**Background**

Builders of small industrial robots and positioning axes need a reducer for a mid-size arm joint. We will supply a harmonic drive (strain wave) gear reducer as a bare gear set. The joint builder provides the housing, output bearing, motor, brake, grease and seals. We are a precision gear and machining firm with milling, grinding, sawing, gear cutting, turning, presswork and assembly. Suppliers nearby offer castings, forgings, heat and surface treatment, plating, mouldings, bearings and fasteners.

**Goals**

- Ratio 80 to 1.
- Output torque 82 N m rated at 2,000 r/min input and 178 N m at every start and stop.
- Survive a rare emergency stop of 300 N m.
- Input speed up to 5,600 r/min, either way.
- Backlash below 30 seconds of arc at the output.
- No more than 1.6 N m from the motor at rated torque.
- 6,000 hours at rated torque and 2,000 r/min.

**Constraints**

- 3,000 sets a year, at a factory cost of 200 euros or less per set.
- Mass up to 0.6 kg; length up to 55 mm along the axis.
- Housing: 85 mm H7 bore, with eight M5 bolts on a 75 mm circle. The set must come out again for service.
- Output flange: 22 mm spigot and eight tapped M5 holes on a 30 mm circle; the rest of its face is free. Its class 12.9 bolts go in from the motor side, over a clamp ring of 36 mm outside diameter. Heads and ring stand 8 mm high.
- Motor shaft: 14 mm, with a 5 mm key to DIN 6885 and an M5 thread in its end. It runs true to the housing bore within 0.02 mm.
- The output bearing takes all outside radial, axial and tilting loads.
- The set is shipped as loose members, may be stored for months, and then runs sealed in grease.

## Design

**What 178 N m asks of a thin cup**

A strain wave gear steps back by the difference in teeth at each input turn. With two lobes that difference is two, so 80 to 1 means 160 teeth on the flexible member and 162 in the fixed ring. The housing sets the size. Bolt holes of 5.5 mm on a 75 mm circle begin at a radius of 34.75 mm, and the ring needs some wall inside them. Module 0.4 gives a gear of about 64 mm, with tooth roots in the ring at 64.84 mm and 2.3 mm of wall left.

A smaller gear would be lighter, but scaled to 50 mm its stresses from torque rise by (64/50)³, or 2.1 times. I keep 64 mm. The tooth force is then 178/0.032 = 5.6 kN at start and stop, and 2.6 kN at rated torque.

Each input turn bends the flexible member twice. Over 6,000 hours at 2,000 r/min that is 1.4 thousand million bends, so every stress in it has to lie below the fatigue limit.

**Cup, hat or flat ring**

A flat flexible ring with a second toothed ring as output is shortest, but its second mesh brings its own play, and I have only 30 seconds of arc. A hat shape turns its flange outward, away from the 30 mm output circle. A cup with a boss on its floor meets that flange directly.

A deep cup suits the teeth. Pushed out at the mouth, it opens like a cone from its floor. At 28.8 mm deep, with the balls 5.5 mm inside the mouth, a 0.4 mm lift changes by 0.4 × 11.5/23.3 = 0.20 mm along the tooth band. A cup 18 mm deep would nearly double that, to 0.37 mm. The length limit lets me take the deep one.

The cup is 61.36 mm in the bore, with a 0.42 mm wall and 0.62 mm under the teeth. Bending the rim into two lobes costs about 206,000 × 0.31 × 3 × 0.4/31² = 80 MPa before the notch of the tooth roots, and it grows with thickness, so more metal is no cure. The wall carries peak torque at 178,000/(2π × 30.9² × 0.42) = 71 MPa in shear. The floor thins from 0.6 mm at the boss to 0.32 mm at 51 mm diameter, so that it bends evenly. Its highest shear is at that diameter: 178,000/(2π × 25.5² × 0.32) = 136 MPa.

The tooth roots are the weakest place. They add tooth load and bending over each ball, and I estimate 540 MPa equivalent alternating stress at peak torque. Steel at 40 HRC stands about 520 unpeened and perhaps 620 shot peened. So the cup is 34CrNiMo6 at 40 to 44 HRC, and an outside firm peens the tooth band.

**Teeth that pass through each other**

The unbent cup must slide through the ring at assembly, so its 63.7 mm tips pass under ring tips at 63.74 mm. With 0.4 mm of lift the teeth then engage by 0.38 mm in the plane of the balls, and clear by 0.42 mm on the short axis. Taller teeth would engage no deeper; stubs of 0.55 mm leave 0.17 mm at the roots there, and 0.09 mm near the mouth, where the cone opens widest.

Double arc flanks would spread the load better but need a special hob. The cost aim decides for a 20 degree involute on the cup. The ring's broach is a special tool anyway, so its flanks follow the path of the cup's teeth and are rounded at the tips. The cone is met by crowning the cup's teeth: a 3.5 mm straight land, then a taper of 0.33 degrees on each flank toward both ends. If 44 teeth share the peak load, each takes 126 N on 3.5 × 0.33 mm, about 110 MPa.

The ring is 13 mm wide, just over the 12.5 mm band. It weighs 0.22 kg; at 20 mm it would gain 0.12 kg and take the set past 0.6 kg. Two M5 jacking threads push it out of the housing.

**Driving the oval**

A plain oval sliding in the cup is the cheapest wave generator. At rated torque the teeth press inward with about 2.56 kN × tan 20° = 0.93 kN in all. Even at a friction of 0.05 that costs 0.05 × 930 × 0.0307 = 1.4 N m, on top of the ideal 82/80 = 1.03 N m. The motor has 1.6. So I buy a flexible ball bearing, 45.212 × 61.35 × 9 mm, with 23 balls. At an expected 75% efficiency the motor gives 1.37 N m at rated torque and 2.97 at peak.

The bearing is sprung onto an oval cam of C45. The cam lifts 0.42 mm; 0.02 of that takes up play. A sliding coupling between hub and cam would forgive a poor shaft, but it adds play and pieces, and this shaft runs true within 0.02 mm. Cam and hub are one piece, so no fit lies between oval and shaft bore. A 54 mm flange behind the bearing stops the cage from walking out. In front, a cover plate clamps the inner ring with four M2.5 screws.

The hub is 29 mm long. Pointed into the cup it would end 1 mm from the boss, where the bolt heads need 8 mm. Pointed at the motor, it leaves 17 mm free, or about 12 mm over the head of the shaft's end screw, and stands 17 mm out of the mouth.

**Making 3,000 sets to a few microns**

The ring is turned from tempered 42CrMo4 tube and broached in a straight pass, which is why all the crowning sits on the cup. Its pilot is then ground on an arbor centred in the teeth.

A forged cup saves steel but needs dies and a heat treatment of its own. Cutting it from bar already at its final hardness avoids both. The wall is turned on a plug, and its outside lies below the tooth roots so that the hob runs out freely.

The cam's oval is fine milled within 0.015 mm, which is cheaper than profile grinding, and the shaft bore is ground true to it. That tolerance alone would spoil the backlash, so rings, cups and wave generators are gauged in steps of 0.002 mm and matched, leaving 0.001 to 0.003 mm of play.

**Fitting and service**

We fit the bearing, cover plate and screws, with thread lock, match the set and ship three members. The joint builder greases the teeth, the bearing and the inside of the cup, wipes the bolted faces dry, bolts in the ring, passes the cup through it floor first and bolts the boss down. The wave generator goes on the shaft, held by an M5 screw through its hub, and is eased into the cup while turning. A cone in the cup's mouth opens it over the oval. There are no cables, and no passage for any once the shaft is in.

At the boss, eight bolts at 12.4 kN hold 0.15 × 8 × 12,400 × 0.015 = 223 N m on dry faces. An emergency stop exceeds that, so I add two 4 mm dowel holes on a 32 mm circle. The dowels take the other 77 N m, about 2.4 kN each, and press on the boss with 2,400/(4 × 3) = 200 MPa, about a fifth of its yield stress. The flange needs matching holes, which the joint builder has still to agree to. The ring's eight bolts sit further out. The brief doesn't give their class, but even class 8.8, at about 7.2 kN each, holds 0.15 × 8 × 7,200 × 0.0375 = 324 N m on dry faces.

**Check against the brief**

- Ratio 80: met.
- 82 and 178 N m: to be tested. The root margin at peak is only about 1.15 and rests on peening; an unpeened cup would last only to about 165 N m. A broken cup would let the arm fall with the motor brake on, so before release the tooth roots must get a larger radius that still clears the ring's tips, proved by fatigue tests of peened cups.
- 300 N m stop: the boss joint holds by calculation once the flange has its dowel holes, and the ring's joint with bolts of class 8.8 or better; whether the teeth skip or the cup is damaged is to be tested.
- 5,600 r/min: to be tested.
- Backlash: met by calculation in matched sets, 0.003/32 rad = 19 seconds, if the end screw clamps the hub fast on the shaft; play in the key would add to it. Members can't be swapped between sets.
- Motor torque: 1.37 N m expected; to be tested.
- 6,000 hours: not met on basic bearing life, and still to be tested. I estimate a basic bearing life of only 2,500 hours; the rest depends on clean grease and a full film. Before release the bearing must give way to one with (6,000/2,500)^(1/3) = 1.34 times the load rating, confirmed by its maker; it may have to be made specially, at a higher price. The model still has the present bearing, and its tooth roots still lack the larger radius.
- Mass: met, about 0.5 kg of the 0.6 allowed.
- Length: met, 32 + 17 = 49 mm of 55.
- Housing, flange and shaft: met in their sizes, with an 85 mm h6 pilot, a 22 mm H7 bore in the boss, bolt circles of 75 and 30 mm, and a 14 mm H7 shaft bore with a 5 mm keyway. For service the members come out in reverse order, the ring by its jacking threads. The rigid hub can't give way to a shaft that is 0.02 mm out, so how the teeth share the load then is to be tested.
- Months in store: to be tested. The cover plate and its screws are zinc plated; the bright steel members have to be packed oiled.
- 200 euros at 3,000 sets a year: not costed; that has to be done before release, with the stronger bearing and the peening in it. Hardened bar, the involute hob and the milled oval with grading serve it.

The gear can be driven backward, so a joint that holds weight needs its motor brake.

design.py (build123d, millimetres) builds the pieces and their assembly, and ends with product, the parts list, where each made piece names the folder of its shop programs. Its other words: bodies: what moves as one, the first standing still; joints: a tree, each at 0 in the pose drawn; after: joints that move first; flexible: thin and springy; couples: gears, screws, belts and cables; followers: pushed along until they touch; order: each copy with the way it comes from, and how far; show: about six seconds of the product at work; stands: false if it is held, hung or bolted down; mounted: what a wall, door or bench holds; comes_out: pulls right out; hosted: borne by the machine named in part_of; bends: pressed aside as the other moves; part_of: the larger machine; yearly: how many are made in a year; spec: the ratings, loads, sizes and flows of such a product; turn: leaves its place by turning; tolerances: datums, sizes and fits that matter, by piece.

FILE: design.py
import math

from build123d import *


# Every piece is built about Z, with +Z pointing from the cover plate toward the cup's boss.

# Gearing
CUP_TEETH = 160
RING_TEETH = CUP_TEETH + 2
RATIO = CUP_TEETH // (RING_TEETH - CUP_TEETH)
MODULE = 0.4
PRESSURE_ANGLE = 20
LIFT = 0.4  # of the cup's teeth on the long axis, in the plane of the balls
TOOTH_HEIGHT = 0.55
ROOT_RADIUS = 0.12
SHIFT = -0.5  # of the hob, in modules; it sets the root circle
THINNING = 0.16  # of the cup's stub teeth on the reference circle
# Both splines hold their size over pins within 0.01 either way, and their pitch within 0.003.
# Ring and cup (over pins, less its bore) and wave generator (over its long axis) are gauged and graded in steps of 0.002;
# a set is made up so that their deviations cancel within 0.003, which leaves 0.001 to 0.003 of backlash.
BACKLASH = 0.002  # 13 seconds of arc
RUN_OUT = 0.01  # of the ring's teeth to its pilot, of the cup's teeth to its bore, and of the shaft bore to the oval
TURNED_RUN_OUT = 0.025  # of the cup's wall and output pilot to its bore
RATED_TORQUE = 82
PEAK_TORQUE = 178  # at start and stop
TOP_RPM = 5600
EFFICIENCY = 0.75
EDGE = 0.3  # broken edges and hole mouths
CORNER = 0.4  # at turned shoulders

# Circular spline
RING_D = 85  # pilot in the housing, h6
RING_WIDTH = 13
RING_CHAMFER = 0.4
RING_TIP_D = 63.74  # the unbent cup slides through
# The flank follows the path of the cup's teeth and is rounded off at the tip, where they enter:
# (depth from the tip, room beside the crown of the cup's tooth on the long axis)
RING_FLANK = [(0, 0.09), (0.08, 0.029), (0.2, 0.013), (TOOTH_HEIGHT, 0.018)]
RING_BORE = 63.4  # before the teeth are cut
RING_MOUTH_D = 66
RING_BOLTS = 8
RING_BOLT_CIRCLE = 75
RING_HOLE_D = 5.5  # for M5, ISO 273
JACKS = 2  # the second lies opposite
JACK_THREAD = 5
JACK_ANGLE = 67.5

# Flexible bearing of frame size 25
BEARING_BORE = 45.212
BEARING_D = 61.35
OUTER_WIDTH = 9
INNER_WIDTH = 6.35  # within 0.02
RACE_WALL = 1.55
RACE_EDGE = 0.3
BALLS = 23
BALL_D = 5.556  # 7/32 inch
GROOVE_R = 0.52 * BALL_D
BALL_CIRCLE = (BEARING_BORE + BEARING_D) / 2
BALL_PLAY = 0.005
CAGE_WALL = 3.4
CAGE_PRONG = 1.5  # in front of the balls' centres
CAGE_BACK = 4.4  # behind the balls' centres
POCKET_D = BALL_D + 0.15

# Flexspline; its mouth is z = 0
CUP_FIT = 0.01
CUP_BORE = BEARING_D + CUP_FIT
CUP_TIP_D = 63.7
CUP_ROOT_D = CUP_TIP_D - 2 * TOOTH_HEIGHT
CUP_DEPTH = 28.8
CUP_WALL = 0.42
CUP_CORNER = 1.5
CUP_LEAD, CUP_LEAD_LENGTH = 0.2, 0.6  # a cone inside the mouth, on which the oval bearing opens the cup
CUP_RIM_D = 62.4
BAND = 12.5
BAND_LEAD = 1  # the teeth rise from the mouth over this length
BAND_RUN_OUT = 1.6
BEARING_INSET = 1  # of the outer ring inside the mouth, at work
BALL_PLANE = BEARING_INSET + OUTER_WIDTH / 2
# On the long axis the cup opens like a cone from its floor, so each tooth is crowned: from a straight land its flanks taper toward both ends.
CROWN = 8.5  # middle of the land, where the tooth is thickest
CROWN_LAND = 3.5  # it carries the load
LEAD_ANGLE = 0.33  # of each flank
CROWN_LIFT = LIFT * (CUP_DEPTH - CROWN) / (CUP_DEPTH - BALL_PLANE)
# The diaphragm thins from the boss outward, so that it bends evenly: 140 MPa either way.
DIAPHRAGM_ROOT, DIAPHRAGM = 0.6, 0.32
TAPER_D = 51  # where it reaches its least thickness
SEAT_D = 37.5  # face inside the cup for the host's clamp ring, which lies under the output bolts' heads
SEAT_DEPTH = 0.2
SEAT_RAMP = 0.4
BOSS_D = 40
BOSS_THICK = 3
BOSS_FILLET = 1.2
BOSS_BORE = 22  # output pilot, H7
BOSS_CHAMFER = 0.6
BOSS_BOLTS = 8
BOSS_BOLT_CIRCLE = 30
# The host's bolts are 12.9, tightened to 10.8 N m (12.4 kN each); on dry faces they hold 220 N m by friction.
BOSS_HOLE_D = 5.5  # for M5, ISO 273
PIN_D = 4  # H7, for two hardened dowels of the host, ISO 8734, which take the rest of an emergency stop
PIN_CIRCLE = 32
PIN_ANGLE = -22.5
SEAT_Z = CUP_DEPTH + SEAT_DEPTH
CUP_LENGTH = SEAT_Z + BOSS_THICK

# Cover plate; its face is the wave generator's z = 0
COVER_D = 47
COVER_THICK = 2
COVER_LIP = 0.8  # it clamps the bearing's inner ring against the cam's shoulder
COVER_DRAW = 0.08  # gap under the plate, by which the screws dish it and load the lip
COVER_EDGE = 0.2
COVER_SPIGOT_D = 41.8
COVER_BORE = 26.2
SCREWS = 4
SCREW_CIRCLE = 35
SCREW_D = 2.5  # ISO 7046, tightened to 0.3 N m
SCREW_PITCH = 0.45
SCREW_LENGTH = 8
SCREW_HEAD_D = 4.7
SCREW_RIM = 0.4
SCREW_HOLE_D = 2.9  # ISO 273
CROSS_SPAN, CROSS_FLOOR, CROSS_WIDTH, CROSS_DEPTH = 2.8, 0.8, 0.55, 1.5
SINK_D = 5.6
GREASE_CIRCLE = 32.5
GREASE_D = 5

# Cam, in one piece with its hub, so that the oval runs true to the shaft bore; the hub's front face is z = 0
CAM_FIT = 0.01  # in the bearing, which is chosen by its bore
CAM_D = BEARING_BORE - CAM_FIT
CAM_LIFT = LIFT + (CAM_FIT + CUP_FIT) / 2 + 2 * BALL_PLAY  # the oval also takes up the play between cam and cup
CAM_SEAT = INNER_WIDTH - 0.15  # the ring stands proud of it
CAM_SHOULDER_D = 48
CAM_SHOULDER = 1.6
CAM_RECESS_D = 42.2
FLANGE_D = 54  # it keeps the cage from walking out
FLANGE_THICK = 1.5
HUB_D = 26
HUB_PROUD = 2.5
HUB_CHAMFER = 0.8
HUB_LENGTH = 29
SHANK_D = 25
END_HOLE_D = 6  # for the screw in the motor shaft's end
SPANNER_SPACING = 18
SPANNER_HOLE_D = 3.3
SPANNER_MOUTH_D = 3.7
SPANNER_DEPTH = 5
SHAFT_D = 14  # motor shaft, H7
SHAFT_DEPTH = 20
SHAFT_LEAD = 0.5
KEY_WIDTH = 5  # keyway to DIN 6885
KEY_DEPTH = 2.3
RELIEF_D = 20  # chip room behind the keyway
RELIEF_WIDTH = 3
SHAFT_FLOOR = HUB_LENGTH - SHAFT_DEPTH
CAM_RECESS_Z = HUB_PROUD + COVER_THICK + COVER_DRAW
CAM_SHOULDER_Z = HUB_PROUD + COVER_LIP + INNER_WIDTH
CAM_Z = CAM_SHOULDER_Z - CAM_SEAT
FLANGE_Z = CAM_SHOULDER_Z + CAM_SHOULDER

# Places along the wave generator, from the cover plate's face
BEARING_Z = COVER_LIP + INNER_WIDTH / 2
SCREW_Z = (SINK_D - SCREW_HEAD_D) / 2 - SCREW_RIM

AXIS_HEIGHT = RING_D / 2
CUP_APART = 61
WAVE_APART = 105
# At work the shank points out of the cup, toward the motor, which leaves the floor free for the output's bolt heads.
WAVE_TRAVEL = WAVE_APART + BALL_PLANE - BEARING_Z
RING_ANGLE = -180 / RING_BOLTS
WAVE_ANGLE = 95  # of the cam's long axis, from upright
# On the cam's long axis a tooth of the cup faces a gap of the ring.
CUP_ANGLE = WAVE_ANGLE - 90 - (WAVE_ANGLE - RING_ANGLE) % (360 / RING_TEETH) * RING_TEETH / CUP_TEETH


def polar(radius, angle):
    return radius * math.cos(math.radians(angle)), radius * math.sin(math.radians(angle))


def circle_of(diameter, count, start=0):
    return [polar(diameter / 2, start + k * 360 / count) for k in range(count)]


RING_HOLES = circle_of(RING_BOLT_CIRCLE, RING_BOLTS)
JACK_HOLES = circle_of(RING_BOLT_CIRCLE, JACKS, JACK_ANGLE)
BOSS_HOLES = circle_of(BOSS_BOLT_CIRCLE, BOSS_BOLTS)
PIN_HOLES = circle_of(PIN_CIRCLE, 2, PIN_ANGLE)
SCREW_HOLES = circle_of(SCREW_CIRCLE, SCREWS)
GREASE_HOLES = circle_of(GREASE_CIRCLE, SCREWS, 180 / SCREWS)
SPANNER_HOLES = circle_of(SPANNER_SPACING, 2, 90)
BALL_ANGLES = [k * 360 / BALLS for k in range(BALLS)]


def front_face(points, z=0):
    return Locations(*[Plane((x, y, z), z_dir=(0, 0, -1)) for x, y in points])


def rear_face(points, z):
    return Locations(*[(x, y, z) for x, y in points])


def corners(section, *points):
    """The vertices of a half section at these (radius, z)."""
    return [section.vertices().sort_by_distance(point)[0] for point in points]


def oval_arcs(diameter):
    """Four tangent quarter circles with the girth of this diameter, long axis along X: centre, radius, middle angle."""
    offset = 2 * CAM_LIFT / (2 - math.sqrt(2))
    tight, flat = diameter / 2 + CAM_LIFT - offset, diameter / 2 - CAM_LIFT + offset
    return [((offset, 0), tight, 0), ((0, -offset), flat, 90), ((-offset, 0), tight, 180), ((0, offset), flat, 270)]


def on_oval(diameter, angle):
    """Where the ray at this angle meets the oval."""
    centre, radius, _ = oval_arcs(diameter)[round(angle / 90) % 4]
    along = Vector(centre).dot(Vector(polar(1, angle)))
    return polar(along + math.sqrt(radius**2 - Vector(centre).length**2 + along**2), angle)


def half_tooth(radius, z=CROWN):
    """Half the thickness of the cup's involute tooth at this radius, this far from the mouth."""
    alpha, reference = math.radians(PRESSURE_ANGLE), MODULE * CUP_TEETH / 2
    here = math.acos(reference * math.cos(alpha) / radius)
    taper = max(abs(z - CROWN) - CROWN_LAND / 2, 0) * math.tan(math.radians(LEAD_ANGLE))
    thickness = MODULE * math.pi / 2 + 2 * SHIFT * MODULE * math.tan(alpha) - THINNING - 2 * taper
    return radius * (thickness / 2 / reference + math.tan(alpha) - alpha - math.tan(here) + here)


def toothed(teeth, flank):
    """The corners of a toothed outline; flank lists (radius, half thickness) from the inside outward."""
    tooth = [(r, -half) for r, half in flank] + flank[::-1]
    return [polar(r, k * 360 / teeth + math.degrees(half / r)) for k in range(teeth) for r, half in tooth]


RING_OUTLINE = toothed(RING_TEETH, [(RING_TIP_D / 2 + depth, half_tooth(RING_TIP_D / 2 + depth - CROWN_LIFT) + room + BACKLASH / 2)
                                    for depth, room in RING_FLANK])


def tooth_gap(z):
    """The section of one gap between the cup's teeth, about the X axis."""
    radii = (CUP_ROOT_D / 2, (CUP_ROOT_D + CUP_TIP_D) / 4, CUP_TIP_D / 2 + EDGE / 2)
    left, right = ([polar(r, side * (180 / CUP_TEETH - math.degrees(half_tooth(r, z) / r))) for r in radii] for side in (1, -1))
    with BuildSketch(Plane.XY.offset(z)) as gap:
        with BuildLine():
            Line(left[0], right[0])
            ThreePointArc(right)
            Line(right[-1], left[-1])
            ThreePointArc(left[::-1])
        make_face()
        fillet(gap.vertices().sort_by(Axis.X)[:2], ROOT_RADIUS)
    return gap.sketch


def make_circular_spline():
    bore, mouth, outside = RING_BORE / 2, RING_MOUTH_D / 2, RING_D / 2
    with BuildPart() as ring:
        with BuildSketch(Plane.XZ) as section:
            Polygon((mouth, 0), (outside, 0), (outside, RING_WIDTH), (mouth, RING_WIDTH),
                    (bore, RING_WIDTH - RING_CHAMFER), (bore, RING_CHAMFER), align=None)
            chamfer(corners(section, (outside, 0), (outside, RING_WIDTH)), RING_CHAMFER)
        revolve(axis=Axis.Z)
        for holes, d in ((RING_HOLES, RING_HOLE_D), (JACK_HOLES, JACK_THREAD)):
            for face in (front_face(holes), rear_face(holes, RING_WIDTH)):
                with face:
                    CounterSinkHole(d / 2, d / 2 + EDGE, RING_WIDTH, counter_sink_angle=90)
        with BuildSketch():
            Polygon(*RING_OUTLINE, align=None)
        extrude(amount=RING_WIDTH, mode=Mode.SUBTRACT)
    return ring.part


def make_flexspline():
    bore, tip, boss, pilot = CUP_BORE / 2, CUP_TIP_D / 2, BOSS_D / 2, BOSS_BORE / 2
    wall, floor, root = bore + CUP_WALL, CUP_DEPTH + DIAPHRAGM, CUP_DEPTH + DIAPHRAGM_ROOT
    with BuildPart() as gap:
        loft([tooth_gap(z) for z in (0, CROWN - CROWN_LAND / 2, CROWN + CROWN_LAND / 2, BAND + BAND_RUN_OUT)], ruled=True)
    with BuildPart() as cup:
        with BuildSketch(Plane.XZ) as section:
            Polygon((bore, CUP_LEAD_LENGTH), (bore + CUP_LEAD, 0), (CUP_RIM_D / 2, 0),
                    (tip, BAND_LEAD), (tip, BAND), (wall, BAND + BAND_RUN_OUT), (wall, floor),
                    (TAPER_D / 2, floor), (boss, root), (boss, CUP_LENGTH), (pilot, CUP_LENGTH),
                    (pilot, SEAT_Z), (SEAT_D / 2 - SEAT_RAMP, SEAT_Z), (SEAT_D / 2, CUP_DEPTH), (bore, CUP_DEPTH), align=None)
            fillet(corners(section, (bore, CUP_DEPTH)), CUP_CORNER)
            fillet(corners(section, (wall, floor)), CUP_CORNER + CUP_WALL)
            fillet(corners(section, (boss, root)), BOSS_FILLET)
            chamfer(corners(section, (pilot, SEAT_Z)), BOSS_CHAMFER)
            chamfer(corners(section, (pilot, CUP_LENGTH), (boss, CUP_LENGTH)), EDGE)
        revolve(axis=Axis.Z)
        with Locations(*PIN_HOLES):
            Hole(PIN_D / 2)
        with front_face(BOSS_HOLES, SEAT_Z):
            CounterSinkHole(BOSS_HOLE_D / 2, BOSS_HOLE_D / 2 + EDGE, counter_sink_angle=90)
        with PolarLocations(0, CUP_TEETH, 180 / CUP_TEETH):
            add(gap.part, mode=Mode.SUBTRACT)
    return cup.part


def make_cam():
    end, hub, flange, shank, shaft = END_HOLE_D / 2, HUB_D / 2, FLANGE_D / 2, SHANK_D / 2, SHAFT_D / 2
    shoulder, recess, back, key_start = CAM_SHOULDER_D / 2, CAM_RECESS_D / 2, FLANGE_Z + FLANGE_THICK, SHAFT_FLOOR + RELIEF_WIDTH
    with BuildPart() as cam:
        with BuildSketch(Plane.XY.offset(CAM_Z)):
            with BuildLine():
                for centre, radius, middle in oval_arcs(CAM_D):
                    CenterArc(centre, radius, middle - 45, 90)
            make_face()
        extrude(amount=CAM_SEAT)
        chamfer(cam.edges().group_by(Axis.Z)[0], EDGE)
        Hole(recess)
        with BuildSketch(Plane.XZ) as section:
            Polygon((end, 0), (hub, 0), (hub, CAM_RECESS_Z), (recess, CAM_RECESS_Z), (recess, CAM_SHOULDER_Z), (shoulder, CAM_SHOULDER_Z),
                    (shoulder, FLANGE_Z), (flange, FLANGE_Z), (flange, back), (shank, back), (shank, HUB_LENGTH), (shaft, HUB_LENGTH),
                    (shaft, key_start), (RELIEF_D / 2, key_start), (RELIEF_D / 2, SHAFT_FLOOR), (end, SHAFT_FLOOR), align=None)
            chamfer(corners(section, (hub, 0)), HUB_CHAMFER)
            chamfer(corners(section, (shaft, HUB_LENGTH)), SHAFT_LEAD)
            chamfer(corners(section, (end, 0), (flange, FLANGE_Z), (flange, back), (shank, HUB_LENGTH)), EDGE)
            fillet(corners(section, (shoulder, FLANGE_Z), (shank, back)), CORNER)
        revolve(axis=Axis.Z)
        with BuildSketch(Plane.XY.offset(key_start)):
            Rectangle(shaft + KEY_DEPTH, KEY_WIDTH, align=(Align.MIN, Align.CENTER))
        extrude(amount=HUB_LENGTH - key_start, mode=Mode.SUBTRACT)
        with front_face(SPANNER_HOLES):
            CounterSinkHole(SPANNER_HOLE_D / 2, SPANNER_MOUTH_D / 2, SPANNER_DEPTH, counter_sink_angle=90)
        for holes, d in ((SCREW_HOLES, SCREW_D), (GREASE_HOLES, GREASE_D)):
            with front_face(holes, CAM_RECESS_Z):
                Hole(d / 2, back - CAM_RECESS_Z)
    return cam.part


def make_cover_plate():
    bore, spigot, outside = COVER_BORE / 2, COVER_SPIGOT_D / 2, COVER_D / 2
    with BuildPart() as cover:
        with BuildSketch(Plane.XZ) as section:
            Polygon((bore, 0), (outside, 0), (outside, COVER_LIP), (spigot, COVER_LIP), (spigot, COVER_THICK), (bore, COVER_THICK), align=None)
            chamfer(corners(section, (outside, 0), (bore, 0)), COVER_EDGE)
            chamfer(corners(section, (spigot, COVER_THICK), (bore, COVER_THICK)), EDGE)
            fillet(corners(section, (spigot, COVER_LIP)), COVER_EDGE)
        revolve(axis=Axis.Z)
        with front_face(SCREW_HOLES):
            CounterSinkHole(SCREW_HOLE_D / 2, SINK_D / 2, counter_sink_angle=90)
        with front_face(GREASE_HOLES):
            CounterSinkHole(GREASE_D / 2, GREASE_D / 2 + EDGE, counter_sink_angle=90)
    return cover.part


def bearing_ring(diameter, width, side):
    """A ring of the bearing as the cam bends it, the balls' centres at z = 0; side is 1 for the outer ring and -1 for the inner."""
    with BuildPart() as ring:
        for centre, radius, middle in oval_arcs(diameter):
            track = radius - (diameter - BALL_CIRCLE) / 2
            with BuildSketch(Plane((*centre, 0), x_dir=(*polar(1, middle - 45), 0), z_dir=(*polar(1, middle - 135), 0))):
                with Locations((radius - side * RACE_WALL / 2, 0)):
                    RectangleRounded(RACE_WALL, width, RACE_EDGE)
                with Locations((track + side * (BALL_D / 2 + BALL_PLAY - GROOVE_R), 0)):
                    Circle(GROOVE_R, mode=Mode.SUBTRACT)
            revolve(axis=Axis((*centre, 0), (0, 0, 1)), revolution_arc=90)
    return ring.part


def make_bearing_inner_ring():
    return bearing_ring(BEARING_BORE, INNER_WIDTH, -1)


def make_bearing_outer_ring():
    return bearing_ring(BEARING_D, OUTER_WIDTH, 1)


def make_bearing_cage():
    """A round crown; its pockets cup the balls, and are long enough for them to ride in and out as the oval passes."""
    with BuildPart() as pocket:
        with BuildSketch():
            SlotCenterToCenter(2 * CAM_LIFT, POCKET_D)
            split(bisect_by=Plane.XZ)
        revolve(axis=Axis.X)
    with BuildPart() as cage:
        with BuildSketch(Plane.XY.offset(-CAGE_PRONG)):
            Circle((BALL_CIRCLE + CAGE_WALL) / 2)
            Circle((BALL_CIRCLE - CAGE_WALL) / 2, mode=Mode.SUBTRACT)
        extrude(amount=CAGE_PRONG + CAGE_BACK)
        with PolarLocations(BALL_CIRCLE / 2, BALLS):
            add(pocket.part, rotation=(90, 0, 0), mode=Mode.SUBTRACT)
    return cage.part


def make_bearing_ball():
    with BuildPart() as ball:
        Sphere(BALL_D / 2)
    return ball.part


def make_cover_screw():
    """Countersunk, with a cross recess; the top of its head is z = 0."""
    head, shank = SCREW_HEAD_D / 2, SCREW_D / 2
    with BuildPart() as screw:
        with BuildSketch(Plane.XZ) as section:
            Polygon((0, 0), (head, 0), (head, SCREW_RIM), (shank, SCREW_RIM + head - shank), (shank, SCREW_LENGTH), (0, SCREW_LENGTH), align=None)
            chamfer(corners(section, (shank, SCREW_LENGTH)), EDGE)
        revolve(axis=Axis.Z)
        for plane in (Plane.XZ, Plane.YZ):
            with BuildSketch(plane):
                Polygon((-CROSS_SPAN / 2, 0), (CROSS_SPAN / 2, 0), (CROSS_FLOOR / 2, CROSS_DEPTH), (-CROSS_FLOOR / 2, CROSS_DEPTH), align=None)
            extrude(amount=CROSS_WIDTH / 2, both=True, mode=Mode.SUBTRACT)
    return screw.part


def on_axis(x, angle):
    return Location(Plane((x, 0, AXIS_HEIGHT), x_dir=(0, 0, 1), z_dir=(1, 0, 0))) * Rot(0, 0, angle)


if __name__ == "__main__":
    wave = on_axis(-WAVE_APART, WAVE_ANGLE)
    bearing = wave * Pos(0, 0, BEARING_Z)
    ball, screw = make_bearing_ball(), make_cover_screw()
    assembly = Compound(children=[
        on_axis(0, RING_ANGLE) * make_circular_spline(),  # Circular spline-1
        on_axis(-CUP_APART, CUP_ANGLE) * make_flexspline(),  # Flexspline-1
        wave * Pos(0, 0, -HUB_PROUD) * make_cam(),  # Wave generator cam-1
        bearing * make_bearing_inner_ring(),  # Bearing inner ring-1
        bearing * make_bearing_outer_ring(),  # Bearing outer ring-1
        bearing * Rot(0, 0, -WAVE_ANGLE) * make_bearing_cage(),  # Bearing cage-1
        *[bearing * Pos(*on_oval(BALL_CIRCLE, angle - WAVE_ANGLE)) * ball for angle in BALL_ANGLES],  # Bearing ball
        wave * make_cover_plate(),  # Cover plate-1
        *[wave * Pos(x, y, SCREW_Z) * screw for x, y in SCREW_HOLES],  # Cover screw, thread lock
    ])

FLEXIBLE_BEARING = f"flexible ball bearing {BEARING_BORE} x {BEARING_D} x {OUTER_WIDTH}"
BEARING_BALLS = [f"Bearing ball-{k + 1}" for k in range(BALLS)]
BEARING = ["Bearing inner ring-1", "Bearing cage-1", *BEARING_BALLS, "Bearing outer ring-1"]
COVER_SCREWS = [f"Cover screw, thread lock-{k + 1}" for k in range(SCREWS)]
CENTRE, AXIS, FRONT = [0, 0, AXIS_HEIGHT], [1, 0, 0], [-1, 0, 0]
WAVE_CENTRE = [BEARING_Z - WAVE_APART, 0, AXIS_HEIGHT]
SHORT_AXIS = [0, *polar(1, WAVE_ANGLE)]
POCKETS = [f"ball {k + 1}" for k in range(BALLS)]


def ball_slide(name, angle):
    """A ball rides in and out in its pocket; angle counts from upright."""
    radius, (up, across) = math.hypot(*on_oval(BALL_CIRCLE, angle - WAVE_ANGLE)), polar(1, angle)
    return {"name": name, "type": "slide", "on": "cage", "moves": name, "axis": [0, -across, up],
            "at": [WAVE_CENTRE[0], -radius * across, AXIS_HEIGHT + radius * up],
            "range": [BALL_CIRCLE / 2 + side * CAM_LIFT - radius for side in (-1, 1)]}


product = {
    "name": f"Strain wave gear reducer, cup component set, size 25, {RATIO} to 1",
    "yearly": 3000,
    "part_of": "robot joint",
    "stands": False,
    "mounted": ["Circular spline-1"],
    "pieces": {
        "Circular spline": {"folder": "circular_spline", "material": "alloy steel 42CrMo4", "finish": "bright steel"},
        # Both splines are cut from stock that is bought quenched and tempered (+QT), the ring at 30 to 34 HRC, the cup at 40 to 44; they keep that temper.
        # Its tooth roots need shot peening to last at the start and stop torque; an outside firm does it, before the cup is gauged.
        "Flexspline": {"folder": "flexspline", "material": "alloy steel 34CrNiMo6", "finish": "bright steel", "inside": "blackened steel", "flexible": True},
        "Wave generator cam": {"folder": "cam", "material": "steel C45", "finish": "bright steel"},
        "Cover plate": {"folder": "cover_plate", "material": "free-cutting steel 11SMnPb30", "finish": "zinc"},
        # The bearing is sold round and is drawn as the cam bends it
        "Bearing inner ring": {"bought": FLEXIBLE_BEARING, "material": "bearing steel 100Cr6", "finish": "bright steel"},
        "Bearing outer ring": {"bought": FLEXIBLE_BEARING, "material": "bearing steel 100Cr6", "finish": "bright steel"},
        "Bearing ball": {"bought": FLEXIBLE_BEARING, "material": "bearing steel 100Cr6", "finish": "chrome"},
        "Bearing cage": {"bought": FLEXIBLE_BEARING, "material": "phenolic laminate", "finish": "#3a2016 plastic"},
        "Cover screw, thread lock": {
            "bought": f"ISO 7046 M{SCREW_D}x{SCREW_LENGTH} countersunk screw, cross recess", "material": "steel", "finish": "zinc steel",
            "threads": [{"male": True, "d": SCREW_D, "pitch": SCREW_PITCH, "from": [0, 0, CROSS_DEPTH], "to": [0, 0, SCREW_LENGTH]}]},
    },
    "bodies": {
        "ring": ["Circular spline-1"],
        "cup": ["Flexspline-1"],
        "cage": ["Bearing cage-1"],
        **{name: [ball] for name, ball in zip(POCKETS, BEARING_BALLS)},
        "wave generator": ["Wave generator cam-1", "Cover plate-1", "Bearing inner ring-1", "Bearing outer ring-1", *COVER_SCREWS],
    },
    # At work there are two endless turns: output.turn in the host's bearing, and input on the host's motor shaft.
    # The slides and the half turn of "fitting" are the fitter's moves, which end on the host's shoulders
    "joints": [
        {"name": "Output", "type": "turn-slide", "on": "ring", "moves": "cup", "at": CENTRE, "axis": AXIS,
         "range": {"slide": [0, CUP_APART]}, "hosted": True, "comes_out": True},
        {"name": "fitting", "type": "turn-slide", "on": "ring", "moves": "cage", "at": WAVE_CENTRE, "axis": AXIS, "about": SHORT_AXIS,
         "range": {"slide": [0, WAVE_TRAVEL], "turn": [0, 180]}, "hosted": True, "comes_out": True, "after": {"output.slide": CUP_APART}},
        {"name": "input", "type": "hinge", "on": "cage", "moves": "wave generator", "at": WAVE_CENTRE, "axis": FRONT},
        *[ball_slide(name, angle) for name, angle in zip(POCKETS, BALL_ANGLES)],
    ],
    # The outer ring keeps each ball on the inner ring as the oval passes under it.
    "followers": [{"joint": name, "between": [ball, "Bearing inner ring-1"], "toward": -1} for name, ball in zip(POCKETS, BEARING_BALLS)],
    "bends": [["Flexspline-1", "Bearing outer ring-1"]],
    # Through the bearing the cam lifts the cup's teeth into the ring's, two teeth back a turn; the cup is drawn unbent
    "couples": [{"follows": "output.turn", "drive": "input", "ratio": -1 / RATIO, "between": ["Flexspline-1", "Wave generator cam-1"]}],
    "order": [
        {"put": ["Circular spline-1"]},
        {"put": ["Flexspline-1"], "from": FRONT, "travel": 40},
        {"group": "wave generator", "steps": [
            {"put": ["Wave generator cam-1"]},
            {"put": BEARING, "from": FRONT, "travel": 20},
            {"put": ["Cover plate-1"], "from": FRONT, "travel": 10},
            {"put": COVER_SCREWS, "from": FRONT, "travel": 20}]},
        {"put": ["@wave generator"], "from": FRONT, "travel": 40},
    ],
    "show": [
        {"move": {"output.slide": CUP_APART}, "seconds": 1},
        {"move": {"fitting.turn": 180}, "seconds": 1},
        {"move": {"fitting.slide": WAVE_TRAVEL}, "seconds": 1},
        {"move": {"input": 3600}, "seconds": 3.5, "steady": True},
    ],
    "spec": {
        "grams": 500,
        "rpm": TOP_RPM,
        "work": [{"drive": "input", "by": "motor", "out": "output.turn", "travel": 360 / RATIO,
                  "newtons": 1000 * RATED_TORQUE, "rated": 1000 * RATED_TORQUE / RATIO / EFFICIENCY}],
        "loads": [{"joint": "output.turn", "newton_metres": PEAK_TORQUE}],
        "mates": [["Circular spline-1", f"PCD {RING_BOLT_CIRCLE}"], ["Flexspline-1", f"PCD {BOSS_BOLT_CIRCLE}"]],
    },
    "tolerances": {
        "Circular spline": {
            "general": "ISO 2768-fH", "datums": [[*polar(RING_BOLT_CIRCLE / 2, RING_ANGLE), RING_WIDTH], [RING_D / 2, 0, RING_WIDTH / 2]],
            # The pilot is ground and clocked on an arbor that centres in the teeth.
            "features": [{"at": [RING_D / 2, 0, RING_WIDTH / 2], "size": "h6", "position": RUN_OUT, "ra": 0.8}]},
        "Flexspline": {
            "general": "ISO 2768-fH", "datums": [[BOSS_D / 2 - 1, 0, CUP_LENGTH], [CUP_BORE / 2, 0, BAND / 2]],
            "features": [
                {"at": [BOSS_BORE / 2, 0, CUP_LENGTH - 1], "size": "H7", "position": TURNED_RUN_OUT},
                {"at": [CUP_BORE / 2, 0, BAND / 2], "size": "JS6", "ra": 0.8},
                # Teeth: hobbed and topped on one arbor
                {"at": [CUP_TIP_D / 2, 0, CROWN], "size": "h6", "position": RUN_OUT, "ra": 0.8},
                # Wall and both faces of the diaphragm; its taper and the boss's fillet are as smooth
                {"at": [CUP_BORE / 2 + CUP_WALL, 0, (BAND + CUP_DEPTH) / 2], "size": "js7", "position": TURNED_RUN_OUT, "ra": 0.4},
                *[{"at": [TAPER_D / 2 + 2, 0, z], "place": 0.015, "ra": 0.4} for z in (CUP_DEPTH, CUP_DEPTH + DIAPHRAGM)],
                *[{"at": [x + PIN_D / 2, y, CUP_LENGTH - 1], "size": "H7"} for x, y in PIN_HOLES]]},
        "Wave generator cam": {
            "general": "ISO 2768-fH",
            "datums": [[0, CAM_SHOULDER_D / 2 - 0.5, CAM_SHOULDER_Z], *[[*on_oval(CAM_D, lobe), CAM_Z + CAM_SEAT / 2] for lobe in (0, 180)]],
            "features": [
                # The shaft bore is ground midway between the two lobes.
                {"at": [-SHAFT_D / 2, 0, HUB_LENGTH - 5], "size": "H7", "position": RUN_OUT, "ra": 0.8},
                # The four arcs of the oval; grading takes up the band
                *[{"at": [*on_oval(CAM_D, middle), CAM_Z + CAM_SEAT / 2], "size": [-0.015, 0.015], "ra": 0.8} for *_, middle in oval_arcs(CAM_D)],
                {"at": [*polar(SCREW_CIRCLE / 2, 20), CAM_RECESS_Z], "place": 0.02}]},
        "Cover plate": {
            "general": "ISO 2768-fH", "datums": [[*polar(SCREW_CIRCLE / 2, 20), COVER_THICK], [COVER_BORE / 2, 0, COVER_THICK / 2]],
            "features": [{"at": [COVER_D / 2 - 1, 0, COVER_LIP], "place": 0.02}]},
    },
}
